**Background**

Engineering firms want their designers' 3D desktops rendered in the server room and sent to plain terminals. Our 10U enclosure takes 16 half-height blades and gives each one power, network and cooling air. We need a graphics workstation server blade for it. We are a server maker working in sheet metal and circuit boards.

**Goals**

- Run two 85 W processors (LGA2011-3), sixteen DDR4 memory modules and a 75 W graphics processor.
- Hold two 2.5 inch SAS drives, 15 mm thick, that are exchanged from the front while the blade runs. Each drive connector resists with up to 30 N.
- Let one person change a blade without tools and without moving its neighbours. The bay's connectors resist with up to 120 N; the hand should need no more than 60 N.
- Open for inner work without tools. No catch should need more than 10 N from a thumb.
- Show a serial label and give access to a service port while the blade is in its bay.

**Constraints**

- Bay: 53 mm wide, 181 mm high, 520 mm deep. Its left wall has a slot 3 mm deep just behind the front edge, for drawing a blade home.
- Mass: 6 kg at most, with drives.
- Supply: 12 V, up to 400 W.
- Cooling: 17 l/s from front to rear, entering at 10 to 35 °C. The blade has no fans of its own. Limits are 72 °C on the processor cases and 95 °C on the graphics chip.
- Radio emissions to CISPR 32 Class A; larger plastic parts to UL 94 V-0.
- Volume: 20,000 a year. This is a premium product, where reliability outweighs cost, but repeated pieces must be cheap.
- We have no welding line, and final assembly is by hand with screwdrivers.

## Design

**What 53 mm allows**

I start with the heat, because it sets the layout. Processors 170 W, graphics 75 W, memory 16 × 3 = 48 W, drives 14 W, and controllers and regulators 28 W make 335 W. With 15 W for other losses I design for 350 W, or 29 A at 12 V. In 17 l/s of air that is a rise of 350 / (1.2 × 17) = 17 K, so the last parts in the stream sit in air near 50 °C.

The case is 52 mm wide, and foam pads take it to the bay's 53 mm. The system board lies against the left side. From its face to the inside of the cover I have 45 mm.

Two processors abreast are out: their loading frames are 90 mm wide, and two of them fill 180 mm where the case has 177.6 mm inside. I put them one behind the other, with four memory modules above and four below each. The modules stand 33.7 mm above the board and run along the air.

For graphics, an ordinary low-profile card is 69 mm tall and can't stand in 45 mm. Laid along the air it can be 168 mm long, and between the memory and the rear connectors I have 95 mm. An MXM type B module, 82 × 105 mm, fits there on a mezzanine board.

A drive is 69.85 mm wide, so it can't lie flat. Stacked on edge, two bays would take about 155 mm of the height, and the button, lights and service port would crowd the strip left for air. Side by side at 22 mm pitch they need one cage 77 mm high, with vents above and below.

**Making the air go through the fins**

The processor sinks have copper bases of 92 × 97 × 3 mm with thin aluminium fins soldered on. The storage controller lies above the front sink, so its fins are 22.5 mm high. The rear sink gets warmed air but has nothing above it, and its fins are 33 mm high. Four springs of 56 N press each sink down with 224 N.

Left alone, the air would take the easy way past the memory. A moulded baffle covers most of each row, and a wall between the two banks leaves a gap only 10 mm high. A foam dam above the network card closes the widest way past the graphics sink. That sink is drawn down by a cross-shaped spring behind the chip, so the clamp doesn't bend the module.

**Hands at the front**

A plain handle would ask the hand for the full 120 N. A lever pivoted at the lower left corner has its tip 34 mm from the pivot and its claw 11.9 mm away on the other side, a ratio of 2.9. The claw works in the bay's slot to draw the blade in, and a heel pushes on the wall's edge to pry it out, about 8 mm each way. With the full 120 N on the claw, which leaves out the help of the hand's own push, the tip needs 120 × 11.9 / 34 = 42 N and the pivot carries 162 N. The lever is zinc. Its front bar is 5.4 mm deep and 5 mm high where it leaves the hub, and sees 42 × 28 / 24 = 49 MPa; cast zinc yields near 200 MPa.

A button beside the tip hooks the lever shut. Its spring gives 12.6 N at 9.5 mm from the button's pivot, which is about 3 N at the nose. A ball plunger kicks the freed lever past the hook.

Each drive rides in a steel tray with a plastic front and its own lever. A lug behind the edge of the front shield's mouth presses the drive home. On opening, two horns bear on the mouth's front and draw the drive out about 3.3 mm. They work 7.3 mm from the pin and the hand 53 mm, so 30 N becomes 4 N. The tray's rails are stepped, so an inverted carrier stops 6 mm early, short of the connector.

The cover could be screwed, which needs a tool, or hinged, which needs a barrel where there is 1 mm to the bay. I slide it instead. Six pins run in hooked slots in the walls of the pan, the tray that forms the case; the cover moves back 11 mm and then lifts. A sunk button on a steel leaf frees it.

The serial label sits on a tongue that slides out 70 mm from under the board. Its head covers the service port, so the two share one patch of the front, about 16 × 46 mm, that is closed to the air.

**Closing the case without welding**

Tray, cover and drive cage are 1 mm galvanised steel; the front shield and rear grille are 0.8 mm. The tray and cover weigh about 1.8 kg together, so making them 1.5 mm thick would add 0.9 kg and break the 6 kg limit. At 20,000 a year progressive dies should repay their cost. They want one thickness per piece and bend radii near that thickness, and they form the keys, seats and slots in the same run. Fifteen dimples in the tray hold the board up when memory is pushed in. Rivets, screws and pressed standoffs join the metal.

The shield's vent cells are mostly 4.4 × 4.5 mm. Lips on the tray press on the cover's flanges, conductive foam seals the board side at the front and the cover side at the rear, and a bowed strip earths the cover to the cage.

Bezel, pull tab, baffles and carrier fronts are moulded in PC-ABS V-0, with draft and mostly thin, even walls. Lever, button and bracket are zinc die castings, drafted 1.5°, with the bracket's threads cut afterwards. I buy the drives, memory, processors with their sockets and loading frames, graphics module, connectors, plunger and screws.

**Order of building**

Standoffs go into the tray first, then the release mechanism and the pull tab, since the board will trap the tab. The board follows with its processors, then the rear grille, sinks and memory. The front is built on the bench from cage, shield, bezel and drive backplane, and goes in as one unit. Baffles and cards follow, the graphics module already clamped to its sink, and then the cover. The carriers slide in last, handles open.

**Where it stands against the brief**

- Equipment: housed. Two processors, sixteen modules, 75 W graphics and two drives have their places; running them depends on the temperatures below.
- Bay: fits by nominal size. The blade is 53.0 mm over the soft pads, 180.7 mm over the key on its top and 517.9 mm long, against 53, 181 and 520 mm. The 0.3 mm over the key has yet to be set against the tolerances; if it is too little, the key must be lowered. The claw reaches 2.4 mm into the 3 mm slot.
- Mass: 5.3 kg estimated, against 6 kg; to be weighed.
- Supply: met, 350 W against 400 W.
- Blade change: no tools. The hand needs at most 42 N at the tip, or 49 N if it pushes 5 mm further in, against 60 N. The connectors must engage within the lever's 8 mm; their mating length is still to be checked. The open lever stands up to 3 mm past the blade's left side, in front of the bay's wall, so this is to be tried beside a neighbour.
- Drive change from the front: met by layout, about 4 N on the lever; swapping under power, and the fit of the contact fingers in the right-hand bay, are to be tested.
- Catches: release button 4 N, drive button under 8 N at its middle, cover button estimated at 5 N and pull tab at about 1 N; the limit is 10 N. To be measured.
- Opening without tools: met, with one button and an 11 mm slide.
- Label: the pulled tongue shows about 53 × 20 mm for it; the label itself isn't in the model yet. Port: reached with the tab pulled out, whose head then leaves about 53 mm in front of the bezel for the plug and its cable; to be tried.
- Processor temperature: to be tested. I estimate 71 °C against 72 °C, which is hardly a margin. Hotter processors would need other sinks. Each sink's share of the air has to be worked out before release; if no margin appears, vapour chambers must replace the copper bases.
- Graphics temperature: to be tested. Air 51 °C, fins 20 K, spreading 11 K and pad 4 K make 86 °C, against 95 °C.
- Emissions: to be tested. The weak places are the 13 × 70 mm window for the rear connectors, the service port's window and the pull tab's channel, 3 mm by about 40 mm, which only plastic fills.
- V-0: such a grade is chosen for the larger mouldings, but its listing must cover walls of about 1.4 mm; the air dam's foam still needs a grade.
- No welding: met. Final assembly: met with screwdrivers, one of them with a socket for the hexagon posts; standoffs, rivets, pins and the staked cover button are set on the bench.
- Cost: not costed; prices for tools and repeated pieces are needed before release.
- Reliability: not shown; latches, levers and contact strips need life tests.

One more trade-off is mine. The single lever pulls 86 mm below the connectors, so 120 N tries to tilt the blade with 10 N·m. Over some 480 mm of tray that is about 21 N on the bay's guides. I chose it because a second lever would cost front area, but it stays open: the guides' play and strength have to be checked against jamming. The claw also shows slightly at the left.

design.py (build123d, millimetres) builds the pieces and their assembly, and ends with product, the parts list, where each made piece names the folder of its shop programs. Its other words: bodies: what moves as one, the first standing still; joins: how the copies of a body hold; joints: a tree, each at 0 in the pose drawn; stops: copies that meet at the end of a range; followers: pushed along until they touch; springs: their two ends; order: each copy with the way it comes from, and how far; show: about six seconds of the product at work; stands: false if it is held, hung or bolted down; mounted: what a wall, door or bench holds; bends: pressed aside as the other moves; part_of: the larger machine; limbs: a latch, tab or flap that bends as part of its piece; yearly: how many are made in a year; spec: the ratings, loads, sizes and flows of such a product; tools: tool points with their payload. Part 1 of 2:

FILE: design.py
"""Half-height graphics workstation server blade, upright as in its bay: pan at the left, cover at the right."""
from math import cos, dist, radians, sin, sqrt, tan

from build123d import *


CUT = Mode.SUBTRACT
DRAFT, CAST_DRAFT = 0.6, 1.5
M3_CLEAR, TAPPING_PILOT, TAPPING_CLEAR, RIVET_HOLE = 3.4, 2.3, 3.1, 3.1

# Pan and cover
WIDTH, HEIGHT, FRONT, REAR, TAIL = 52, 179.6, 17, 503, 516.6
MID = HEIGHT / 2
SHEET, THIN = 1, 0.8
PAN_WALL, LIP_ROOT, LIP = 44.4, 46, 2.25  # the lips press on the cover's flanges and close the long seams
LOW_LIPS = [(50, 95), (107, 129), (145, 285), (303, 385), (403, 443), (459, 485)]
TOP_LIPS = [(50, 94), (101, 125), (145, 285), (301, 371), (387, 475)]
PIN_X, PIN_D, LOW_PINS, TOP_PINS, COVER_SLIDE = 39.2, 4, (124, 280, 438), (124, 280, 366), 11
KEY_AT, KEY_SIZE, KEY_H = (22, 78), (26, 6), 1.1
DIMPLE_D, DIMPLE_H, FRONT_DIMPLE, REAR_DIMPLE = 7, 1.7, (20, 35), (20, 486)
COVER_END, COVER_EDGE, JOGGLE, FLANGE_Z, FLANGE_X, FLANGE_Y = 500, 8.6, 1.8, 3.1, 31.5, (49, 482)
NOTCH_Y, NOTCH_Z, TONGUE_Y, TONGUE_W = 58, (50.3, 130.3), 55.5, (26, 38)
WINDOW = [(42, 133, 1), (112, 133, 1.5), (112, 145.6, 1), (123, 145.6, 1.5), (123, 162.4, 1.5), (42, 162.4, 1)]
LATCH_Y, LATCH_Z, LATCH_D, LATCH_ROOT, LATCH_BEND = 59, 147.8, 16.6, 108, 1.2
LATCH_RIVETS = [(118.8, 138.8), (33, 164.5)]
LATCH_X = WIDTH - 2 * SHEET  # the plate's underside
LEAF_W, LEAF_TIP, LEAF_SET, BARB_Y, BARB = 18, 24.2, (89, 15, 0.7), 31.3, (8, 3, 1.1)  # set: middle, half length, depth
PAD_Y, PAD_X, GASKET_L = (18, 41), 53, (40, 79)
SEAL_W, SEAL_T, FLOOR_SEAL, REAR_SEAL = 6, 2, (17.5, (9, 138)), (493, (10, 169.6))  # conductive foam: front edge, ends

# Bezel
WALL, BEZEL_D, BEZEL_FOOT, CHIN_Y, CHIN_Z, BROW_R = 1.5, 16.5, 8.1, 13.5, 42.2, 6.5
VENT_W, VENT_H, VENT_PITCH = 9.3, 3.7, 5.95
UPPER_ROWS, LOWER_ROWS = [138.1 + i * VENT_PITCH for i in range(6)], [11.7 + i * VENT_PITCH for i in range(5)]
UPPER_VENTS = [(30.6, z) for z in UPPER_ROWS[1:5]] + [(41, z) for z in UPPER_ROWS]
LOWER_VENTS = [(22.6 + i * 10.5, z) for i in range(3) for z in LOWER_ROWS]
SIDE_VENTS = [(7.25, 57.6 + i * 6.8) for i in range(11)]
MIDDLE_VENTS = [(30.2, 61.3 + i * 6.92) for i in range(10)]
CHIN_VENTS = [(8 + i * 12, 49.6) for i in range(4)]
BAYS, BAY_Z, BAY_W, BAY_SPAN = (41.2, 19.2), 90.8, 16.6, (52.8, 131.5)
TAB_X, TAB_Z, TAB_PULL, TONGUE_X, TONGUE_Z = 16.3, 133.9, 70, 2.8, (140, 173)
DETENT_Y, DETENT_W, DETENT_BEND, PLUG_ROOM, RECESS_BACK = (32.8, 50), 2.4, 2.2, 13.8, (5.6, 5)
SCOOP_AT, SCOOP_W, SCOOP_H, SCOOP_CORNER = (17.6, 152.4), 11, 25, 3.6
LABEL_AT, LABEL_W, LABEL_H, LABEL_T = (27.3, 169.2), 15.4, 5.4, 0.5
POWER_AT, POWER_W, POWER_PLAY, POWER_STROKE, POWER_LIGHT = (10.7, 31), 9, 0.5, 0.25, (7, 36.4)
LIGHTS, LIGHT_W = [(7.5, 21.8), (7.5, 14.8)], 2.4
HEALTH_X, HEALTH_Z = (2.5, 19), (43.7, 46.7)
BEZEL_BOSSES = [(22.5, 169.2), (32, 169.2), (14, 18.3)]

# Front shield and drive cage
GRILLE_Y, MOUTH_Y, SHIELD_X, HAT_Z, MESH, MESH_PITCH = 21, 5, (2.4, 48.9), (44.9, 132.6), 4.6, 5.8
CELL, CELL_PITCH, CELL_X, EAR_Z = (4.4, 4.5), (5.3, 5.4), 18, 51.5
CAGE_H, CAGE_X, CAGE_END, EAR_X = 75.4, (6.8, 49), 128, (14.5, 47)
CAGE_RIVETS = [(CELL_X + i * CELL_PITCH[0], BAY_Z + s * EAR_Z) for i in (0, 5) for s in (-1, 1)]
CAGE_FEET, FOOT_W = [(89, BAY_Z + s * 44.5) for s in (-1, 1)], 14
STOP_X, STOP_Y, STOP_W, STOP_H = 3.5, 114, 4, 3  # the carriers' rails end on these tabs
BACKPLANE_SCREWS, BACKPLANE_STAY = [(x, BAY_Z + s * 44) for x in (21, 40) for s in (-1, 1)], (44, 86)
GUIDES, GUIDE_L, GUIDE_H = [(x, y, w) for x, w in ((9.95, 3), (30.2, 6.5)) for y in (40, 66, 112)], 22, 3.5
STRIP_T, STRIP_SEAT, STRIP_Y, STRIP_BOW = 0.3, 1.4, (41.5, 57.4), 1.3
STRIP_RIVETS = [(47, BAY_Z + s * 25) for s in (-1, 1)]

# Release lever
PIVOT, HUB_R, JOURNAL_D, SWING = (9.5, 18.5), 5.5, 7, 75
LEVER_Z, BRACKET_Z, BRACKET_END = (1.2, 6.2), (6.4, 7.6), 47
CLAW_X, CLAW_Y, HEEL = -2.4, (16.6, 19.2), (4.5, 8)  # claw and heel fork the edge of the bay's wall: 8 of travel in, 8 out
ARM_Y = PIVOT[1] + HUB_R
CLAW_BACK = [(7.5, ARM_Y), (CLAW_X + 2, CLAW_Y[1] + 2)]
RELEASE_PIVOT, RELEASE_SWING, RELEASE_SPRING_X, RELEASE_SPRING_AT = (39, 41.5), 6, (39.5, 50), (32, 3.7)
KICK_AT, KICK_STROKE = (17.5, ARM_Y, 3.7), 0.55  # a ball plunger throws the freed lever past its hook
BRACKET_SCREWS, SHIELD_SCREW = [PIVOT, RELEASE_PIVOT, (16, 42.5)], (27, 42.5)

# Drive carrier: x and z from the middle of its bay
DRIVE_W, DRIVE_L, DRIVE_T, DRIVE_Y = 69.85, 100.45, 15, 24  # SFF-8201 2.5 inch drive
DRIVE_END = DRIVE_Y + DRIVE_L
DRIVE_HOLES = [(3 - DRIVE_T / 2, DRIVE_END - y) for y in (14, 90.6)]
SAS_AT = (3.5 - DRIVE_T / 2, -4.8)  # SFF-8223: seen from behind with the label up, the plug lies left of the middle
CARRIER_W, CARRIER_H, FACE_Y, SEAT_Y, TRAY_Y, FINGER_T, RUNNER_H = 14.4, 73.4, -1, 1, 18, 0.2, 1.7
HANDLE_PIN, HANDLE_FREE, HANDLE_SWING, HANDLE_END, WAIST = (3.4, 33), 25, 55, -20.2, 6.8
LUG_W, LUG_Y, LUG_T, LUG_H = 6.4, MOUTH_Y + THIN + 0.1, 2.6, 2.5  # hooks behind the shield's mouth until HANDLE_FREE
HORN_X, HORN_TIP, EJECT = (3.4, 5.2), (1.75, 40.1), 3.5  # from there on two horns bear on the mouth's front, and unplug the drive
RING_Z, RING_R = -9.4, (2.9, 4.2)
BUTTON_PIN, BUTTON_SWING, BUTTON_W, BUTTON_Z, BUTTON_SPRING_Z = (3.2, -32.8), 9, 10.2, (-31.4, -23.2), -27.5
CATCH_AT, PIN_FIT, PIN_RUN = (12.5, -18), 1.95, 2.2
FRAME_SCREWS, CARRIER_VENTS = [(0, 0), (0, 13)], (6.5, 19.5, 27)
COIL_WIRE, COIL_R, COIL_TURNS, COIL_PITCH, COIL_LEGS, COIL_ANGLE = 0.5, 1.5, 5, 0.6, (8, 17.5), 50
RUNNER_AT, RUNNER_SIZE, RAIL_END = (4, 69), (84, 2), DRIVE_END - 4
PIPE_X, PIPE_W, PIPE_Y = -0.5, 1.6, (21.6, 126)

# Boards, as (y, z) places
BOARD_X, BOARD_T, CARD_T, BOARD_Y, BOARD_EDGE = 4, 2, 1.6, (23, 500), 3.5
DECK = BOARD_X + BOARD_T
LOW_STACK, TALL_STACK, MXM_STACK = 10, 35, 5
CPUS, SINK_HOLES, CPU_H = [(190, MID), (328, MID)], (80, 80), 8  # LGA2011-3, square loading frame
CPU, SOCKET, CPU_SEAT, SUBSTRATE, FRAME_HOLES, FRAME_T = (52.5, 45), (58.5, 51), 3.5, 1.2, (69.2, 46), 2
PLATE_X = CPU_SEAT + SUBSTRATE
DIMM_L, DIMM_H, DIMM_SEAT = 133.35, 31.25, 2.4  # DDR4, 288 contacts
BANKS = (168, 318)
DIMMS = [(y, MID + s * (53 + 9 * i)) for y in BANKS for s in (-1, 1) for i in range(4)]
BAFFLES, BAFFLE_Y, BAFFLE_LEGS = (MID - 66.5, MID + 66.5), (141, 396), [(243, -13), (243, 13), (393, 0)]
BAFFLE_H, BAFFLE_W, THROTTLE_T, THROTTLE_GAP = (DIMM_SEAT + DIMM_H + 0.6, 43), 35, 1.6, 10
RESTS, REST_D = [(y + dy, z) for y in BANKS for dy in (-58, -20, 20, 58) for z in BAFFLES if y + dy > 140 or z < MID], 5  # the pan bears the push on the memory
TAB_POSTS = [(32, 167), (57, 167)]
BOARD_SCREWS = [*TAB_POSTS, (40, 22), (60, MID), *[(243, z) for z in BAFFLES]]
STORAGE_POSTS = [(y, MID + s * 41) for y in (138, 276) for s in (-1, 1)]
GRAPHICS_POSTS, MXM_POSTS = [(404, 28), (478, 28)], [(404, 117.5), (478, 117.5)]
NETWORK_POSTS = [(404, 130), (404, 167), (478, 167)]
LOW_POSTS = GRAPHICS_POSTS + MXM_POSTS + NETWORK_POSTS
STANDOFFS = BOARD_SCREWS + STORAGE_POSTS + LOW_POSTS + CAGE_FEET
STORAGE_CARD, GRAPHICS_CARD, NETWORK_CARD = ((133, 281), (MID - 46, MID + 46)), ((399, 483), (9, 123)), ((399, 491), (125, 172))
STORAGE_SLOT, GRAPHICS_SLOT, NETWORK_SLOT = (259, MID - 25), (440, 30), (440, 130)
REGULATORS, CHIPSET, STORAGE_CHIP, NETWORK_CHIP = [(259, MID + 4), (393, 70)], (445, 70), (195, MID), (452, 148)
CHIP_W, CHIP_H, CHIP_SINK_W, CHIP_SINK_H = 25, 2.4, 36, 5.5
MXM_SIZE, MXM_T, GPU_HOLES = (82, 105), 1.2, (46, 46)  # MXM 3 type B
MXM_AT, MXM_EDGE, GPU_W, GPU_H = (441, 58.5), 42, 22, 2.2  # the graphics chip's middle, and its way to the contacts
CPU_BASE, GPU_BASE, PAD_T, GRIND = (92, 97), (80, 100), 0.2, 0.2
MXM_SOCKET = (MXM_AT[0], MXM_AT[1] - MXM_EDGE)
CROSS_T, CROSS_W, CROSS_BENDS, CROSS_DROP, CROSS_SCREW_L = 0.7, 9, (17, 27.5), 0.7, 5
BASE_T, FIN_T, FIN_PITCH, SHOULDER_L, SINK_SPRING_L = 3, 0.3, 2.3, 14, 10
FRONT_FINS, REAR_FINS, GPU_FINS = (68, 22.5, 43), (68, 33, 42), (80, 21, 44)  # length, height, count
DAM_X, DAM_Y, DAM_T = 26.5, 420, 10
BACKPLANE_SLOT, EDGE_W = (CAGE_END + CARD_T / 2, BAY_Z + 27.8), 15
SERVICE_PORT, SWITCH_AT = (28.5, 151), (26.8, POWER_AT[1])
SIGNAL_PLUG, POWER_PLUG, GUIDE_SOCKETS, PLUG_Y = MID - 9, MID + 14, (MID - 30, MID + 30), 484
LOW_X, TALL_X = DECK + LOW_STACK, DECK + TALL_STACK
MXM_X = LOW_X + CARD_T + MXM_STACK
CPU_SINK_X, GPU_SINK_X = DECK + CPU_H + PAD_T, MXM_X + MXM_T + GPU_H + PAD_T

# Coil springs: outside, wire, fitted length
RELEASE_SPRING, BUTTON_SPRING, SINK_SPRING = (4.5, 0.6, RELEASE_SPRING_X[1] - RELEASE_SPRING_X[0]), (4.5, 0.6, TRAY_Y - 3), (8, 1.1, SINK_SPRING_L)
POWER_SEAT = CHIN_Y + WALL + 1.2
POWER_SPRING = (5.5, 0.4, GRILLE_Y - POWER_SEAT)


# Features. A sketch plane is named for the axis that it is square to; a depth runs along that axis.
def at_x(x):
    return Plane.YZ.offset(x)


def at_y(y):
    return Plane.XZ.offset(-y)  # faces the front: a positive depth runs forward


def at_z(z):
    return Plane.XY.offset(z)


def span(size, middle=0):
    return middle - size / 2, middle + size / 2


def corners(pitch, middle=(0, 0)):
    return [(u, v) for u in span(pitch[0], middle[0]) for v in span(pitch[1], middle[1])]


def box_outline(us, vs, r=0):
    return [(us[0], vs[0], r), (us[1], vs[0], r), (us[1], vs[1], r), (us[0], vs[1], r)]


def block(xs, ys, zs, mode=Mode.ADD):
    with Locations((min(xs), min(ys), min(zs))):
        return Box(*[abs(b - a) for a, b in (xs, ys, zs)], align=Align.MIN, mode=mode)


def pad(plane, sketch, depth, taper=0, mode=Mode.ADD, places=((0, 0),)):
    with BuildPart() as feature:
        extrude(sketch, abs(depth), taper=taper)
    solid = feature.part if depth > 0 else feature.part.mirror(Plane.XY)
    add([plane * Pos(*p) * solid for p in places], mode=mode, clean=len(places) < 5)


def prism(plane, points, depth, taper=0, mode=Mode.ADD):
    """An extruded outline; a third number rounds that corner."""
    anticlockwise = sum(p[0] * q[1] - p[1] * q[0] for p, q in zip(points, points[1:] + points[:1])) > 0
    with BuildSketch() as outline:
        Polygon(*[p[:2] for p in points[::1 if anticlockwise else -1]], align=None)
        for u, v, *r in points:
            if any(r):
                fillet(outline.vertices().sort_by_distance((u, v))[0], r[0])
    pad(plane, outline.sketch, depth, taper, mode)


def rounds(plane, places, d, depth, taper=0, mode=Mode.ADD):
    with BuildSketch() as circle:
        Circle(d / 2)
    pad(plane, circle.sketch, depth, taper, mode, places)


def holes(plane, places, d, depth, taper=0):
    rounds(plane, places, d, depth, taper, CUT)


def windows(plane, places, w, h, depth, r=0.4):
    with BuildSketch() as opening:
        RectangleRounded(w, h, r)
    pad(plane, opening.sketch, depth, 0, CUT, places)


def countersinks(plane, places, d, depth):
    holes(plane, places, d, depth, 45)


def bent(plane, points, t, r, depth):
    """Sheet along a middle line, with inside radius r (or a list, one for each bend)."""
    with BuildSketch() as section:
        with BuildLine() as line:
            FilletPolyline(*points, radius=[x + t / 2 for x in r] if isinstance(r, list) else r + t / 2)
        trace(line.line, line_width=t)
    pad(plane, section.sketch, depth)


def face_at(point, normal, along=(0, 1, 0)):
    return Plane(point, x_dir=along, z_dir=normal)


def emboss(plane, l, w, h, t):
    """A dimple or rib with a flat top l x w, standing on the sheet's face."""
    for level, mode in ((0, Mode.ADD), (-t, CUT)):
        with BuildSketch() as foot:
            Circle(l / 2 + h) if l == w else SlotOverall(l + 2 * h, w + 2 * h)
        pad(plane.offset(level), foot.sketch, h, 45, mode)


def bridge(plane, l, w, h, t):
    side = Plane(plane.origin, x_dir=plane.x_dir, z_dir=-plane.y_dir).offset(-w / 2)
    for level, mode in ((0, Mode.ADD), (-t, CUT)):
        prism(side, [(-l / 2, level), (l / 2, level), (l / 2 - h, level + h), (h - l / 2, level + h)], w, mode=mode)


def collar(plane, t):
    """Extruded and tapped M3."""
    rounds(plane, [(0, 0)], 3 + t, 1)
    holes(plane.offset(-t), [(0, 0)], 3, t + 1)


def mesh(us, vs):
    """Staggered holes, with their middles between these limits."""
    rows = [us[0] + i * MESH_PITCH * sin(radians(60)) for i in range(10)]
    places = [(u, vs[0] + (j + i % 2 / 2) * MESH_PITCH) for i, u in enumerate(rows) for j in range(30)]
    return [(u, v) for u, v in places if u <= us[1] and v <= vs[1]]


def mirrored(half):
    """An outline that is symmetric about its second axis."""
    return half + [(-u, *rest) for u, *rest in reversed(half)]


# Case
WALLS = ((0, 1, LOW_LIPS, LOW_PINS), (HEIGHT, -1, TOP_LIPS, TOP_PINS))  # outer face, way inward, lips, cover pins
DIMPLES = [(*FRONT_DIMPLE, HEIGHT, -1), (*REAR_DIMPLE, HEIGHT, -1), (*REAR_DIMPLE, 0, 1)]
SEAT_Z, REAR_SEAL_X, SHIELD_FLANGE_X = SHEET + DIMPLE_H, WIDTH - SHEET - 0.7 * SEAL_T, WIDTH - SHEET - 0.1


def make_pan():
    half, slot = SHEET / 2, PIN_D / 2 + 0.2
    with BuildPart() as pan:
        bent(at_y(REAR), [(PAN_WALL, half), (half, half), (half, HEIGHT - half), (PAN_WALL, HEIGHT - half)], SHEET, SHEET, REAR - FRONT)
        for z, way, lips, pins in WALLS:
            for start, end in lips:
                bent(at_y(end), [(PAN_WALL, z + way * half), (LIP_ROOT, z + way * half), (LIP_ROOT + LIP, z + way * (half + LIP))], SHEET, SHEET, end - start)
            for y in pins:  # dog-leg slots: the cover slides back, then rises at 45 degrees
                rise, near, far = PAN_WALL - PIN_X, y + COVER_SLIDE - (slot + 0.2) * sqrt(2), y + COVER_SLIDE + PIN_D / 2 * sqrt(2)
                prism(at_z(z), [(PIN_X - slot, y - PIN_D / 2, 1.9), (PIN_X + slot, y - PIN_D / 2, 1.9), (PIN_X + slot, near + slot), (PAN_WALL, near + rise),
                                (PAN_WALL, far + rise), (PIN_X - slot, far - slot, 1.9)], way * SHEET, mode=CUT)
        block((0, PIVOT[0] - 6), (FRONT, 28), (0, BRACKET_Z[1]), CUT)  # way out for the lever's claw
        prism(at_z(0), box_outline((PAN_WALL - 4, WIDTH - 2.2), (FRONT + 1, BRACKET_END), 1), SHEET)  # shuts the bracket from below
        prism(at_z(0), [(PIVOT[0] - 6, 12.5, 5.5), (PIVOT[0] + 6, 12.5, 5.5), (PIVOT[0] + 6, 20), (PIVOT[0] - 6, 20)], SHEET)
        countersinks(at_z(0), [*BRACKET_SCREWS, SHIELD_SCREW], 6.7, 0.7)
        holes(at_z(0), [*BRACKET_SCREWS, SHIELD_SCREW], 5.3, SHEET)
        for x, y, z, way in DIMPLES:
            emboss(face_at((x, y, z + way * SHEET), (0, 0, way)), DIMPLE_D, DIMPLE_D, DIMPLE_H, SHEET)
            holes(at_z(z), [(x, y)], M3_CLEAR, way * SEAT_Z)
        emboss(face_at((*KEY_AT, HEIGHT), (0, 0, 1), (1, 0, 0)), *KEY_SIZE, KEY_H, SHEET)  # keys the blade against going in upside down
        for place in RESTS:
            emboss(at_x(SHEET).shift_origin((SHEET, *place)), REST_D, REST_D, BOARD_X - SHEET, SHEET)
        holes(at_x(0), STANDOFFS, 4.2, SHEET)
    return pan.part


def make_cover():
    x, step, z = WIDTH - SHEET / 2, WIDTH - SHEET / 2 - JOGGLE, FLANGE_Z + SHEET / 2
    lower = [(FLANGE_X, z), (step, z), (step, COVER_EDGE - JOGGLE), (x, COVER_EDGE)]
    (tip, root), rim = [span(w, BAY_Z) for w in TONGUE_W], FLANGE_Z + 2.3  # the tongue tapers, and wedges the ground strip down
    with BuildPart() as cover:
        bent(at_y(COVER_END), lower + [(u, HEIGHT - v) for u, v in reversed(lower)], SHEET, SHEET, COVER_END - FRONT)
        block((0, WIDTH), (FRONT, FLANGE_Y[0]), (0, COVER_EDGE + 0.8), CUT)
        block((0, WIDTH), (FRONT, FLANGE_Y[0]), (HEIGHT - rim, HEIGHT), CUT)
        for zs in ((0, rim), (HEIGHT - rim, HEIGHT)):
            block((0, WIDTH), (FLANGE_Y[1], COVER_END), zs, CUT)
        prism(at_x(WIDTH), [(FRONT, NOTCH_Z[0]), (NOTCH_Y, NOTCH_Z[0], 1), (NOTCH_Y, root[0]), (TONGUE_Y, tip[0], 1), (TONGUE_Y, tip[1], 1),
                            (NOTCH_Y, root[1]), (NOTCH_Y, NOTCH_Z[1], 1), (FRONT, NOTCH_Z[1])], -SHEET, mode=CUT)
        prism(at_x(WIDTH), WINDOW, -SHEET, mode=CUT)
        countersinks(at_x(WIDTH), LATCH_RIVETS, RIVET_HOLE + 1.4, -0.7)
        holes(at_x(WIDTH), LATCH_RIVETS, RIVET_HOLE, -SHEET)
        for wall, way, _, pins in WALLS:
            holes(at_z(wall + way * FLANGE_Z), [(PIN_X, y) for y in pins], RIVET_HOLE, way * SHEET)
    return cover.part


def make_latch_plate():
    with BuildPart() as plate:
        prism(at_x(LATCH_X), [(38, 131, 2), (128, 131, 2), (128, 169, 2), (28, 169, 2), (28, 159, 2), (38, 159, 2)], SHEET)
        emboss(face_at((LATCH_X + SHEET, LATCH_Y, LATCH_Z), (1, 0, 0)), LATCH_D + 3, LATCH_D + 3, SHEET, SHEET)
        holes(at_x(LATCH_X), [(LATCH_Y, LATCH_Z)], LATCH_D + 0.6, 2 * SHEET)
        holes(at_x(LATCH_X), LATCH_RIVETS, RIVET_HOLE, SHEET)
    return plate.part

def make_latch_leaf():
    """Its set presses it on the plate; its nose dives under the shield's barb, which then stands in its window."""
    (low, high), x, (middle, half, depth) = span(LEAF_W, LATCH_Z), LATCH_X - THIN / 2, LEAF_SET
    with BuildPart() as leaf:
        bent(at_z(low), [(x - 1.3, LEAF_TIP), (x, LEAF_TIP + 3), (x, middle - half), (x - depth, middle), (x, middle + half), (x, LATCH_ROOT + 8)], THIN, 4 * THIN, LEAF_W)
        prism(at_x(LATCH_X), [(LATCH_ROOT, low), (LATCH_ROOT + 4, 133, 2), (127, 133, 2), (127, high, 2), (LATCH_ROOT, high)], -THIN)
        windows(at_x(LATCH_X), [(BARB_Y + 0.2, LATCH_Z)], BARB[1] + 1, BARB[0] + 3, -THIN)
        holes(at_x(LATCH_X), [LATCH_RIVETS[0], (LATCH_Y, LATCH_Z)], RIVET_HOLE, -THIN)
    return leaf.part


def make_cover_button(staked=True):
    with BuildPart() as button:
        rounds(at_z(0), [(0, 0)], LATCH_D, 2)
        fillet(button.edges().group_by(Axis.Z)[-1], 0.5)
        with Locations((0, 0, 31.3)):
            Sphere(30, mode=CUT)
        rounds(at_z(0), [(0, 0)], 3, -THIN - (0.6 if staked else 1.35))
        if staked:
            rounds(at_z(-THIN), [(0, 0)], 4.5, -0.6)
    return button.part


def make_gasket(length, thickness, ys=PAD_Y):
    with BuildPart() as gasket:
        prism(at_z(0), box_outline(ys, (0, length), 0.8), thickness)
    return gasket.part


def make_seal(edge, ends):
    return make_gasket(ends[1] - ends[0], SEAL_T, (edge, edge + SEAL_W))


def make_air_dam():
    """Hangs on the cover beside the graphics sink, and drives the air into its fins."""
    low, high, inside = MXM_AT[1] + GPU_BASE[1] / 2 + 0.5, HEIGHT - FLANGE_Z - 1.5, WIDTH - SHEET
    with BuildPart() as dam:
        prism(at_z(0), [(DAM_X, low, 1), (inside, low, 1), (inside, high - 5, 1), (inside - 4, high, 1), (DAM_X, high, 1)], DAM_T)
    return dam.part


def make_rear_grille():
    y, z, plate, edge = REAR - THIN / 2, SEAT_Z + THIN / 2, (REAR - THIN, REAR), REAR_SEAL_X - 2 * THIN
    with BuildPart() as grille:
        block((SHEET + 0.2, edge), plate, (z + 2, HEIGHT - z - 2))
        for xs in ((2.4, 8), (31, edge)):
            block(xs, plate, span(HEIGHT - 2 * SHEET - 0.4, MID))
        bent(at_x(9), [(y - 24, z), (y, z), (y, HEIGHT - z), (y - 24, HEIGHT - z)], THIN, THIN, 21)
        bent(at_z(REAR_SEAL[1][0]), [(edge - 1, y), (REAR_SEAL_X - THIN / 2, y), (REAR_SEAL_X - THIN / 2, REAR_SEAL[0] - 0.5)], THIN, THIN, REAR_SEAL[1][1] - REAR_SEAL[1][0])
        for _, _, wall, way in DIMPLES[1:]:
            collar(face_at((*REAR_DIMPLE, wall + way * (SEAT_Z + THIN)), (0, 0, way)), THIN)
        windows(at_y(REAR), [(DECK + 6, MID)], 13, 70, THIN)
        holes(at_y(REAR), [(x, z) for x, z in mesh((4.5, 46), span(162.5, MID)) if x > 23 or abs(z - MID) > 38.5], MESH, THIN)
    return grille.part


# Front
def make_shield():
    y, mouth, half = GRILLE_Y + THIN / 2, MOUTH_Y + THIN / 2, THIN / 2
    top, foot, back = HEIGHT - SEAT_Z - half, BRACKET_Z[1] + half, at_y(GRILLE_Y + THIN)
    side, left, high = SHIELD_FLANGE_X - half, SHIELD_X[0] + half, LATCH_Z + LEAF_W / 2
    columns, rows = [CELL_X + i * CELL_PITCH[0] for i in range(-1, 6)], [BAY_Z + s * (EAR_Z + i * CELL_PITCH[1]) for s in (-1, 1) for i in range(-1, 6) if s > 0 or i >= 0]
    with BuildPart() as shield:
        bent(at_x(SHIELD_X[0]), [(43, top), (y, top), (y, HAT_Z[1] - half), (mouth, HAT_Z[1] - half), (mouth, HAT_Z[0] + half), (y, HAT_Z[0] + half),
                                 (y, foot), (48, foot)], THIN, THIN, SHIELD_X[1] - SHIELD_X[0])
        for zs in ((0, foot + 1.6), (top - 1.6, HEIGHT)):
            block((0, 9), (GRILLE_Y, 48), zs, CUT)
        block((0, BOARD_X + 0.1), (GRILLE_Y, 48), (TONGUE_Z[0] - 1, HEIGHT), CUT)
        for z, length in ((foot + 3, 31), (HAT_Z[1] + 2.7, 34)):  # flanges under the cover
            bent(at_z(z), [(SHIELD_X[1], y), (side, y), (side, BARB_Y + 3.7)], THIN, THIN, length)
        block((SHIELD_X[1], WIDTH), (27.5, 48), (high + 0.7, HEIGHT), CUT)
        bridge(face_at((side - half, BARB_Y, LATCH_Z), (-1, 0, 0), (0, 0, 1)), *BARB, THIN)
        block((0, left + 3 * half), (MOUTH_Y, MOUTH_Y + 2.6), (0, HEIGHT), CUT)
        bent(at_z(HAT_Z[0] + 3.1), [(left + 4 * half, mouth), (left, mouth), (left, GRILLE_Y)], THIN, THIN, HAT_Z[1] - HAT_Z[0] - 5.2)  # shuts the left side
        collar(face_at((*FRONT_DIMPLE, top - half), (0, 0, -1)), THIN)
        collar(face_at((*SHIELD_SCREW, foot + half), (0, 0, 1)), THIN)
        windows(at_y(MOUTH_Y), [(x, BAY_Z) for x in BAYS], BAY_W - 0.5, CAGE_H, -THIN)
        windows(at_y(MOUTH_Y), [(x + 0.2, z) for x, z in SIDE_VENTS], 4.2, 4.6, -THIN)
        windows(at_y(MOUTH_Y), MIDDLE_VENTS, 3, 4.6, -THIN)
        windows(at_y(MOUTH_Y), [(12.6 + i * 4.2, z) for i in range(9) for z in (48.5, 51.15)], 2.9, 1.4, -THIN)
        block((0, LIGHTS[0][0] + 1.8), (MOUTH_Y, GRILLE_Y + THIN), (CHIN_Z, HEALTH_Z[1] + 0.6), CUT)  # for the health bar
        windows(back, [(x, z) for x in columns[1:] for z in rows if all(dist((x, z), fixing) > 5 for fixing in BEZEL_BOSSES + CAGE_RIVETS)], *CELL, THIN)
        windows(at_z(HAT_Z[0]), [(x, v) for x in columns for v in span(CELL_PITCH[1], (mouth + y) / 2)], *CELL, HAT_Z[1] - HAT_Z[0])
        windows(back, LIGHTS, 3.2, 3.2, THIN)
        block((0, PLUG_ROOM), (GRILLE_Y, GRILLE_Y + THIN), span(24, SERVICE_PORT[1]), CUT)
        holes(back, [POWER_AT], 4, THIN)
        holes(back, [POWER_LIGHT], 3, THIN)
        holes(back, BEZEL_BOSSES, TAPPING_CLEAR, THIN)
        holes(back, CAGE_RIVETS, RIVET_HOLE, THIN)
    return shield.part


def make_cage():
    half, x, face = SHEET / 2, CAGE_X[1] + SHEET / 2, GRILLE_Y + THIN
    low, high = span(CAGE_H + SHEET, BAY_Z)
    with BuildPart() as cage:
        bent(at_y(CAGE_END - 3), [(CAGE_X[0], low), (x, low), (x, high), (CAGE_X[0], high)], SHEET, SHEET, CAGE_END - face - 6)
        block((x - half, x + half), (MOUTH_Y, face + 3), span(CAGE_H - 4, BAY_Z))  # shuts the right side of the shield
        bent(at_z(BACKPLANE_STAY[1] - 6), [(x, CAGE_END - 4), (x, CAGE_END - half), (BACKPLANE_STAY[0] - 3.7, CAGE_END - half)], SHEET, SHEET, 12)
        for z, way, (foot, _) in zip((low, high), (-1, 1), CAGE_FEET):
            bent(at_x(EAR_X[0]), [(face + half, z + way * 17.3), (face + half, z), (CAGE_END - half, z), (CAGE_END - half, z + way * 9.3)], SHEET, SHEET, EAR_X[1] - EAR_X[0])
            block((21.5, 41), (face, face + SHEET), (z + way * 4, z + way * 18), CUT)
            for u, v, w in GUIDES:
                bridge(face_at((u, v, z - way * half), (0, 0, -way)), GUIDE_L, w, GUIDE_H, SHEET)
            for bay in BAYS:
                block(span(STOP_W, bay + STOP_X), (STOP_Y + half - STOP_H, STOP_Y + half), span(SHEET, z), CUT)
                block(span(STOP_W, bay + STOP_X), (STOP_Y, STOP_Y + SHEET), (z, z - way * STOP_H))
            block((DECK, DECK + 2.5), span(FOOT_W + 3, foot), span(SHEET, z), CUT)
            bent(at_y(foot + FOOT_W / 2), [(DECK + 3, z), (DECK + half, z), (DECK + half, z + way * 10.3)], SHEET, SHEET, FOOT_W)
        holes(at_x(DECK), CAGE_FEET, M3_CLEAR, SHEET)
        holes(at_y(face), CAGE_RIVETS, RIVET_HOLE, -SHEET)
        for u, v in (*BACKPLANE_SCREWS, BACKPLANE_STAY):
            collar(face_at((u, CAGE_END - SHEET, v), (0, -1, 0), (1, 0, 0)), SHEET)
        for y, z in STRIP_RIVETS:
            emboss(face_at((x + half, y, z), (1, 0, 0)), DIMPLE_D, DIMPLE_D, STRIP_SEAT, SHEET)
        holes(at_x(x), STRIP_RIVETS, RIVET_HOLE, 3)
    return cage.part


def make_ground_strip():
    """Bowed inward; the corners of the cover's tongue press on its slopes."""
    x = CAGE_X[1] + SHEET + STRIP_SEAT + STRIP_T / 2
    with BuildPart() as strip:
        bent(at_y(STRIP_Y[1]), [(x, BAY_Z - 38.5), (x, BAY_Z - 21.5), (x - STRIP_BOW, BAY_Z - 11), (x - STRIP_BOW, BAY_Z + 11), (x, BAY_Z + 21.5), (x, BAY_Z + 38.5)],
             STRIP_T, [3, 12, 12, 3], STRIP_Y[1] - STRIP_Y[0])
        holes(at_x(x - 1), STRIP_RIVETS, RIVET_HOLE, 2)
    return strip.part


def brow(inset):
    return [(inset, HEIGHT - 1 - inset, BROW_R - inset), (BEZEL_D, HEIGHT - inset)]


def bezel_form(inset):
    """The bezel's outside, or the room inside its walls."""
    with BuildPart() as form:
        prism(at_x(0), [(BEZEL_D, 0), (CHIN_Y + inset, 0), (CHIN_Y + inset, CHIN_Z - 2 + inset, 0.8 + inset), (inset, CHIN_Z + inset, 0 if inset else 1), *brow(inset)], WIDTH)
        prism(at_y(BEZEL_D), [(inset, BEZEL_FOOT + inset, 3.2 - inset), (WIDTH - inset, BEZEL_FOOT + inset, 3.2 - inset), (WIDTH - inset, HEIGHT + 5), (inset, HEIGHT + 5)],
              BEZEL_D, 3.4, Mode.INTERSECT)
    return form.part


def scoop_outline(more=0):
    (x0, x1), (z0, z1), c = span(SCOOP_W + 2 * more, SCOOP_AT[0]), span(SCOOP_H + 2 * more, SCOOP_AT[1]), SCOOP_CORNER + 0.6 * more
    return [(x0 + c, z0), (x1 - c, z0), (x1, z0 + c), (x1, z1 - c), (x1 - c, z1), (x0 + c, z1), (x0, z1 - c), (x0, z0 + c)]


def scoop(more):
    with BuildPart() as hollow:
        prism(at_y(0), scoop_outline(more), -8, 3)
        rounds(at_z(0), [(SCOOP_AT[0], -0.5)], SCOOP_W + 1 + 2 * more, HEIGHT, mode=Mode.INTERSECT)
    return hollow.part


def make_bezel():
    face, outside, cup, finger = at_y(0), bezel_form(0), scoop(WALL), scoop(0)
    room = bezel_form(WALL)
    with BuildPart() as bezel:
        add(outside)
        add(room, mode=CUT)
        prism(face, box_outline((-5, TAB_X + 0.2), (TAB_Z - 0.2, HEIGHT + 5)), -BEZEL_D, DRAFT, CUT)
        add(cup)
        add(finger, mode=CUT)
        block((0, TAB_X + 0.2), (0, WALL + 0.5), (TAB_Z, HEIGHT), CUT)
        block((0, PLUG_ROOM), (0, BEZEL_D), (TAB_Z, HEIGHT), CUT)  # way for the service cable's plug
        prism(at_y(BEZEL_D), box_outline((45, CAGE_X[1] + SHEET + 0.25), span(CAGE_H - 3, BAY_Z)), BEZEL_D - MOUTH_Y + 0.2, DRAFT, CUT)  # room for the cage's side
        for x in (BAYS[0] - BAY_W / 2 - 0.6, BAYS[1] + BAY_W / 2 + 0.6, BAYS[1] - BAY_W / 2 - 0.6):
            block(span(1.1, x), (WALL, MOUTH_Y - 0.6), BAY_SPAN)
        for (x, z), root in zip(BEZEL_BOSSES, (WALL, WALL, CHIN_Y + WALL)):
            rounds(at_y(root - 0.3), [(x, z)], 6, root - 0.3 - GRILLE_Y, DRAFT)
            holes(at_y(GRILLE_Y), [(x, z)], TAPPING_PILOT, min(GRILLE_Y - root + 0.3, 17), 0.5)
        windows(face, [(x, sum(BAY_SPAN) / 2) for x in BAYS], BAY_W, BAY_SPAN[1] - BAY_SPAN[0], -WALL, 1)
        for places, w, h in ((UPPER_VENTS, VENT_W, VENT_H), ([(32.35, UPPER_ROWS[0])], 5.8, VENT_H), (SIDE_VENTS, 4.6, 3.5), (MIDDLE_VENTS, 2.5, VENT_H), (CHIN_VENTS, 11, VENT_H)):
            windows(face, places, w, h, -WALL)
        block(HEALTH_X, (0, WALL), HEALTH_Z, CUT)
        windows(face, [LABEL_AT], LABEL_W + 0.4, LABEL_H + 0.4, -LABEL_T + 0.1, 0.6)
        windows(at_y(CHIN_Y), LOWER_VENTS, VENT_W, VENT_H, -WALL)
        windows(at_y(CHIN_Y), [POWER_AT], POWER_W + 0.4, POWER_W + 0.4, -WALL, 0.7)
        for x, z in LIGHTS:
            block(span(LIGHT_W - 0.04, x), (CHIN_Y, CHIN_Y + WALL), span(LIGHT_W - 0.04, z), CUT)
    return bezel.part


def make_pull_tab():
    root, seam, foot = TONGUE_X, TAB_X - 0.1, TAB_Z + 0.3
    outline = [(BEZEL_D, foot), (0, foot), *brow(0)]
    (first, z), (second, _) = TAB_POSTS
    (tip, end), edge = DETENT_Y, z - 2.3
    cup, finger = scoop(WALL), scoop(0)
    with BuildPart() as cheek:  # the left of the finger scoop comes out with the tab
        add(cup)
        add(finger, mode=CUT)
        block((0, PLUG_ROOM - 0.2), (WALL, RECESS_BACK[1]), (0, HEIGHT), Mode.INTERSECT)
    with BuildPart() as tab:
        prism(at_x(root), outline, 0.8 - root)
        prism(at_x(root), outline, seam - root, DRAFT)
        prism(at_x(seam), [(BEZEL_D + 2, foot + WALL), (WALL, foot + WALL), brow(WALL)[0], (BEZEL_D + 2, HEIGHT - WALL + 0.1)], root - seam, DRAFT, CUT)
        block((root, RECESS_BACK[0]), (1, RECESS_BACK[1]), span(SCOOP_H + 2, SCOOP_AT[1]))
        prism(at_y(0), [(-4, 136.8), (4.7, 143.2), (4.7, 161.6), (-4, 168)], -2.3, 40, CUT)  # thumb recess
        prism(at_y(0), scoop_outline(), -WALL - 0.5, mode=CUT)
        add(cheek.part)
        prism(at_x(root), box_outline((BEZEL_D - 3, second + TAB_PULL + 8), TONGUE_Z, 2), SHEET + 0.2 - root)  # carries the serial label
        for v in (TONGUE_Z[0] + 3, TONGUE_Z[1] - 1.5):
            block((root, BOARD_X - 0.2), (GRILLE_Y, second + TAB_PULL + 5), span(1.2, v))
        windows(at_x(0), [((first + second + TAB_PULL) / 2, z)], second + TAB_PULL - first + 4.2, 4.6, root, 2)  # runs on two standoffs
        prism(at_x(0), [(tip - 1.5, z), (tip - 1.5, edge - DETENT_W - 1.5), (end, edge - DETENT_W - 1.5, 0.5), (end, edge - DETENT_W, 0.5), (tip, edge - DETENT_W), (tip, z)], root, mode=CUT)
        prism(at_x(root), [(tip, edge), (tip + 0.8, edge + 0.7), (tip + 1.6, edge + 0.7), (tip + 3.2, edge)], SHEET + 0.2 - root)  # a sprung finger keeps it in
    return tab.part


def make_name_plate():
    with BuildPart() as plate:
        prism(at_z(0), box_outline(span(LABEL_W), span(LABEL_H), 0.5), LABEL_T)
    return plate.part


def make_power_button():
    with BuildPart() as button:
        prism(at_y(CHIN_Y + WALL), box_outline(span(POWER_W), span(POWER_W), 0.5), WALL + 0.3)
        prism(at_y(CHIN_Y + WALL), box_outline(span(POWER_W + 1.6), span(POWER_W + 1.6), 0.5), CHIN_Y + WALL - POWER_SEAT)
        rounds(at_y(CHIN_Y + WALL), [(0, 0)], 3.4, CHIN_Y + WALL + POWER_PLAY - BOARD_Y[0], DRAFT)
    return button.part


def make_light_pipe():
    w, seat = LIGHT_W / 2, CHIN_Y + WALL
    with BuildPart() as pipe:
        block((-w, w), (CHIN_Y - 0.2, BOARD_Y[0] - 0.3), (-w, w))
        block((-w, w), (seat, seat + 1.2), span(LIGHT_W + 2))
    return pipe.part


def make_health_bar():
    (left, right), (a, b) = HEALTH_X, span(LIGHT_W, LIGHTS[0][0])
    with BuildPart() as bar:
        block((left - 0.02, right + 0.02), (-0.2, WALL), HEALTH_Z)
        prism(at_z(HEALTH_Z[1]), [(left + 0.4, WALL), (right - 0.4, WALL), (b, MOUTH_Y - 0.3), (b, BOARD_Y[0] - 0.3), (a, BOARD_Y[0] - 0.3), (a, MOUTH_Y - 0.3)], -LIGHT_W)
        block((b + 1.5, b + 4), (WALL, MOUTH_Y), (HEALTH_Z[1] - LIGHT_W, HEALTH_Z[1] + 0.9))  # caught between bezel and shield
    return bar.part


# Release mechanism
def make_release_lever():
    low, top = LEVER_Z
    with BuildPart() as lever:
        with BuildSketch(at_z(top)) as plan:
            with BuildLine():
                ThreePointArc(HEEL, (26, 2.7), (43.5, 5))
                Line((43.5, 5), (43.5, 9.5))
                ThreePointArc((43.5, 9.5), (28, 7.4), (15.5, 9.5))
                ThreePointArc((15.5, 9.5), (13.6, 13), (16.5, 17))
                Polyline((16.5, 17), (33, 19), (35, 17.8), (40, 17.8), (39.4, ARM_Y), *CLAW_BACK, (CLAW_X, CLAW_Y[1]), (CLAW_X, CLAW_Y[0]), (PIVOT[0] - HUB_R - 0.4, CLAW_Y[0]), HEEL)
            make_face()
            fillet(plan.vertices(), 0.8)
        extrude(amount=low - top)
        draft(lever.faces().filter_by(Plane.XY, reverse=True), at_z(top), -CAST_DRAFT)
        holes(at_z(top), [PIVOT], JOURNAL_D + 0.25, -top, CAST_DRAFT)
    return lever.part


def make_release_button():
    """Its nose stands 4 before the lever's tip, and a thumb pushes it to the right. It rocks on a journal, in line behind its hook."""
    (low, top), (x, y), seat, neck = LEVER_Z, RELEASE_PIVOT, RELEASE_SPRING_X[0], (41.2, 47.5)
    front, rear = span(RELEASE_SPRING[0] + 0.8, RELEASE_SPRING_AT[0])
    with BuildPart() as button:
        prism(at_z(top), [(44.6, 0.8, 0.8), (47.6, 0.8, 1.5), (49.8, 8, 6), (49.8, 16.5, 0.5), (neck[1], 16.5), (neck[1], front - 1, 1), (seat, front), (seat, rear), (seat + 2, rear),
                          (seat + 2, y), (seat - 4.5, y), (seat - 4.5, ARM_Y + 2.6), (x - 2, ARM_Y + 0.6), (neck[0], ARM_Y + 0.6), (neck[0], 17.6), (x - 1, 17.6), (x - 1, 16.8),
                          (x + 2, 11.6, 1), (44.6, 10.3, 1)], low - top)
        draft(button.faces().filter_by(Plane.XY, reverse=True), at_z(top), -CAST_DRAFT)
        rounds(at_z(top), [RELEASE_PIVOT], 2 * HUB_R, low - top, CAST_DRAFT)
        holes(at_z(top), [RELEASE_PIVOT], JOURNAL_D + 0.25, -top, CAST_DRAFT)
    return button.part

def make_lever_bracket(as_cast=False):
    (under, top), wall, side, rest = BRACKET_Z, 1.6, RELEASE_SPRING_X[1], RELEASE_SPRING_X[0] - 4.5  # rest: the button lies on this face
    root, tip = [Vector(PIVOT) + (Vector(p) - Vector(PIVOT)).rotate(Axis.Z, -SWING) for p in CLAW_BACK]  # the claw meets this face when the lever is open
    corner, (a, b), pocket = root.X + (ARM_Y - root.Y) * (tip.X - root.X) / (tip.Y - root.Y), span(6, KICK_AT[0]), RELEASE_SPRING_AT[0] + RELEASE_SPRING[0] / 2 + 0.3
    with BuildPart() as bracket:
        prism(at_z(under), [(4, 13, 5.4), (15, 13, 3), (16, 17.6, 1), (WIDTH, 17.6, 0.5), (WIDTH, BRACKET_END, 1), (4, BRACKET_END, 2)], top - under)
        prism(at_z(under), [(corner, ARM_Y), (a, ARM_Y), (a, ARM_Y + 0.7), (b, ARM_Y + 0.7), (b, ARM_Y), (rest, ARM_Y), (rest, 34), (rest - wall, 34), (rest - wall, ARM_Y + wall),
                            (b, ARM_Y + wall), (b, tip.Y), (tip.X, tip.Y)], SHEET - under, CAST_DRAFT)
        prism(at_z(under), [(side, 18.1), (WIDTH, 18.1), (WIDTH, BRACKET_END - 1), (side, BRACKET_END - 1), (side, pocket + wall), (side - 4, pocket + wall), (side - 4, pocket), (side, pocket)],
              1.5 - under, CAST_DRAFT)
        rounds(at_z(under), BRACKET_SCREWS[:2], JOURNAL_D, SHEET - under, CAST_DRAFT)
        rounds(at_z(under), [BRACKET_SCREWS[2], SHIELD_SCREW], 8.4, SHEET - under, CAST_DRAFT)
        holes(at_z(0), BRACKET_SCREWS, *((2.3, top, CAST_DRAFT) if as_cast else (3, top)))  # M3
        holes(at_z(0), [SHIELD_SCREW], M3_CLEAR + 0.4, top, CAST_DRAFT)
        countersinks(at_z(SHEET), [*BRACKET_SCREWS, SHIELD_SCREW], 5, 1)
        if not as_cast:
            holes(at_y(ARM_Y), [KICK_AT[::2]], 2.95, -6)
    return bracket.part


# Drive carrier
RAIL = DRIVE_W / 2 + 0.12 + THIN
FRAME_END = TRAY_Y - FINGER_T
STRUT = (Vector(CATCH_AT) - Vector(BUTTON_PIN)).normalized()


def on_catch(along, back=0):
    """A point by the catch face, which is square to the line from the button's pin."""
    return tuple(Vector(CATCH_AT) + Vector(STRUT.Y, -STRUT.X) * along - STRUT * back)[:2]


def make_tray():
    y, z = TRAY_Y + THIN / 2, RAIL - THIN / 2
    with BuildPart() as tray:
        bent(at_x(-DRIVE_T / 2), [(RAIL_END, -z), (y, -z), (y, z), (RAIL_END, z)], THIN, THIN, DRIVE_T)
        block((STOP_X - STOP_W / 2 - 0.5, DRIVE_T), (STOP_Y, RAIL_END), span(2 * RAIL), CUT)  # upside down, the long half meets the stop 6 early
        for way in (-1, 1):
            emboss(face_at((*RUNNER_AT, way * RAIL), (0, 0, way)), *RUNNER_SIZE, RUNNER_H, THIN)
        holes(at_z(-RAIL), DRIVE_HOLES, 3.2, 2 * RAIL)
        windows(at_z(-RAIL), [(PIPE_X, PIPE_Y[0] + PIPE_W / 2)], PIPE_W + 0.6, PIPE_W + 0.6, THIN)
        holes(at_y(TRAY_Y), FRAME_SCREWS, 2.4, -THIN)
        holes(at_y(TRAY_Y), [(0, RING_Z)], 4.6, -THIN)
        windows(at_y(TRAY_Y), [(x, z) for x in (-2.9, 2.9) for z in (*CARRIER_VENTS, -18)], 4.4, 4.4, -THIN)
    return tray.part


def make_fingers():
    """Earths the carrier in the shield's mouth."""
    x, y = DRIVE_T / 2 + FINGER_T / 2, TRAY_Y - FINGER_T / 2
    side = [(x - 0.1, 3.4), (x + 0.55, MOUTH_Y + 0.4), (x, 10), (x, y)]
    with BuildPart() as fingers:
        bent(at_z(-22), mirrored(side), FINGER_T, 4 * FINGER_T, 52)
        for z in range(-17, 29, 6):
            block(span(20), (0, y - 3), (z - 1, z + 1), CUT)
        holes(at_y(TRAY_Y), FRAME_SCREWS, 2.4, FINGER_T)
        windows(at_y(TRAY_Y), [(0, z) for z in (*CARRIER_VENTS, RING_Z, -18)], 10.2, 4.6, FINGER_T)
    return fingers.part


def make_carrier_frame():
    top, inside, floor, split = CARRIER_H / 2, CARRIER_W - 2.8, FRAME_END - 1.4, HANDLE_END - 0.4
    ramp = HANDLE_PIN[1] + (HANDLE_PIN[0] - SEAT_Y) * tan(radians(HANDLE_SWING / 2))  # the open handle lies on the slope from here
    with BuildPart() as frame:
        prism(at_y(FRAME_END - 0.6), box_outline(span(CARRIER_W), span(CARRIER_H)), FRAME_END - 0.6 - FACE_Y, DRAFT)
        prism(at_y(FRAME_END - 0.6), box_outline(span(CARRIER_W), span(CARRIER_H)), -0.6, 45)
        prism(at_x(-8), [(FACE_Y, split + 0.1), (SEAT_Y, split + 0.1), (SEAT_Y, ramp, 2.6), (SEAT_Y + 4 * tan(radians(HANDLE_SWING)), ramp + 4), (FACE_Y, ramp + 4)], 16, mode=CUT)
        prism(at_y(FACE_Y), box_outline(span(inside + 0.1), (split, top + 2)), FACE_Y - floor, DRAFT, CUT)
        prism(at_y(FRAME_END), box_outline(span(inside + 0.1), (1.3 - top, split + 0.3)), FRAME_END - SEAT_Y + 0.4, DRAFT, CUT)
        block(span(inside + 0.1), (floor, FRAME_END), (split, -15.5), CUT)
        windows(at_y(FACE_Y), [(0, sum(BUTTON_Z) / 2 + 0.1)], BUTTON_W + 0.6, 9.6, -2)
        rounds(at_y(floor), FRAME_SCREWS, 4.6, 5, DRAFT)
        holes(at_y(FRAME_END), FRAME_SCREWS, 1.75, 7)
        windows(at_y(FRAME_END), [(0, z) for z in (*CARRIER_VENTS, RING_Z)], 9.6, 4.4, 1.4)
        holes(at_x(-8), [HANDLE_PIN, BUTTON_PIN], PIN_FIT, 16)
    return frame.part


def ring_sketch(more=0):
    with BuildSketch() as ring:
        Circle(RING_R[1] + more)
        Circle(RING_R[0] - more, mode=CUT)
        for turn in (0, 90):
            Rectangle(10, 0.9, rotation=turn, mode=CUT)
        Circle(1.9 + more)
    return ring.sketch


def make_handle():
    w, top, back, rear = CARRIER_W / 2, CARRIER_H / 2, at_y(SEAT_Y), LUG_Y + LUG_T
    ring, arm = ring_sketch(), on_catch(-1.8)
    with BuildPart() as handle:
        prism(back, mirrored([(w, HANDLE_END), (w, -4.6), (WAIST / 2, -1.4), (WAIST / 2, 23.3), (w, 26.5), (w, top)]), SEAT_Y - FACE_Y)
        prism(at_x(-w), [(FACE_Y, top - 2), (FACE_Y + 1.3, top), (FACE_Y, top)], 2 * w, mode=CUT)
        prism(at_x(-w), [(FACE_Y, HANDLE_END + 2.2), (FACE_Y + 0.6, HANDLE_END + 1.6), (FACE_Y + 0.6, HANDLE_END), (FACE_Y, HANDLE_END)], 2 * w, mode=CUT)
        prism(at_y(FACE_Y), mirrored([(3.1, 24.6), (6, 27.4), (6, 33.5)]), -0.3, mode=CUT)  # label panel
        holes(at_y(FACE_Y), [(0, RING_Z)], 10, -0.3)
        prism(back, mirrored([(2, -4.6), (2, 22), (5.5, 26.5), (5.5, top)]), -5, DRAFT)  # rib and cheeks
        prism(at_y(SEAT_Y + 5), box_outline(span(10.8), (top - 6, top - 0.1)), SEAT_Y + 5 - rear, DRAFT)
        prism(at_y(rear), box_outline(span(4.8), (24, top - 1.4)), rear - HANDLE_PIN[0] + COIL_R + COIL_WIRE / 2, DRAFT, CUT)
        prism(at_x(-LUG_W / 2), [(LUG_Y, top - 1), (rear, top - 1), (rear, top + LUG_H - 1.2), (rear - 1.2, top + LUG_H), (LUG_Y, top + LUG_H)], LUG_W)
        for x in (HORN_X[0], -HORN_X[1]):
            prism(at_x(x), [(FACE_Y + 0.5, top - 1), (HORN_TIP[0] + 0.7, top - 1), HORN_TIP, (SEAT_Y - 0.3, HORN_TIP[1])], HORN_X[1] - HORN_X[0])
        rounds(back, [(0, RING_Z)], 11.2, -2.8)
        holes(at_y(SEAT_Y + 2.8), [(0, RING_Z)], 2 * RING_R[1] + 0.6, 2.8)
        prism(at_x(-2.9), [(SEAT_Y, arm[1] - 0.1), arm, on_catch(0.9), (CATCH_AT[0] + 2.6, arm[1] + 0.8), (CATCH_AT[0] + 2.6, arm[1] + 2.4), (SEAT_Y, arm[1] + 2.6)], 5.8)
        pad(back.shift_origin((0, SEAT_Y, RING_Z)), ring, SEAT_Y - FACE_Y, mode=CUT)
        holes(at_x(-w), [HANDLE_PIN], PIN_RUN, 2 * w)
    return handle.part


def make_ring_lens():
    ring = ring_sketch(-0.04)
    with BuildPart() as lens:
        rounds(at_z(0), [(0, 0)], 2 * RING_R[1] + 0.4, -1.2)
        pad(at_z(0), ring, SEAT_Y - FACE_Y - 0.2)
        for x in (-0.65, 0.65):
            block(span(0.3, x), span(4), (SEAT_Y - FACE_Y - 0.45, 2), CUT)
    return lens.part


def make_drive_button():
    (low, high), (y, z), rest = BUTTON_Z, BUTTON_PIN, SEAT_Y - 0.4
    heel = 1.4 - CARRIER_H / 2 + 6 * sin(radians(BUTTON_SWING))  # meets the frame's floor when the button is pressed
    outline = [(FACE_Y - 0.3, low, 0.5), (FACE_Y - 0.3, high, 0.5), (rest + 0.3, high), (rest, high + 1.9), on_catch(-0.9, 3.4), on_catch(-0.9), on_catch(1.6), on_catch(1.6, 4.4),
               (3, high - 0.4), (3, z + 2.4), (y + 6, heel + 1.4), (y + 6, heel), (y - 2.1, z - 2.1, 2), (y - 2.1, low)]
    with BuildPart() as button:
        for way in (-1, 1):
            prism(at_x(0), outline, way * BUTTON_W / 2, DRAFT)
        rounds(at_y(2.5), [(0, BUTTON_SPRING_Z)], 3, -3)
        holes(at_x(-BUTTON_W), [BUTTON_PIN], PIN_RUN, 2 * BUTTON_W)
    return button.part


COIL_L = (COIL_TURNS + 0.4) * COIL_PITCH
COIL_WAY = Vector(0, cos(radians(COIL_ANGLE)), -sin(radians(COIL_ANGLE)))
COIL_STARTS = (Vector(-COIL_L / 2, HANDLE_PIN[0] - COIL_R, HANDLE_PIN[1]), Vector(COIL_L / 2, HANDLE_PIN[0] - COIL_R * COIL_WAY.Z, HANDLE_PIN[1] + COIL_R * COIL_WAY.Y))
COIL_TIPS = (COIL_STARTS[0] - (0, 0, COIL_LEGS[0]), COIL_STARTS[1] + COIL_WAY * COIL_LEGS[1])


def make_handle_spring():
    side = at_x(-(COIL_L + COIL_WIRE) / 2)
    with BuildPart() as spring:
        rounds(side, [HANDLE_PIN], 2 * COIL_R + COIL_WIRE + 0.02, COIL_L + COIL_WIRE)
        holes(side, [HANDLE_PIN], 2 * COIL_R - COIL_WIRE - 0.02, COIL_L + COIL_WIRE)
        for start, tip in zip(COIL_STARTS, COIL_TIPS):
            rounds(Plane(start, z_dir=tip - start), [(0, 0)], COIL_WIRE - 0.02, (tip - start).length)
    return spring.part
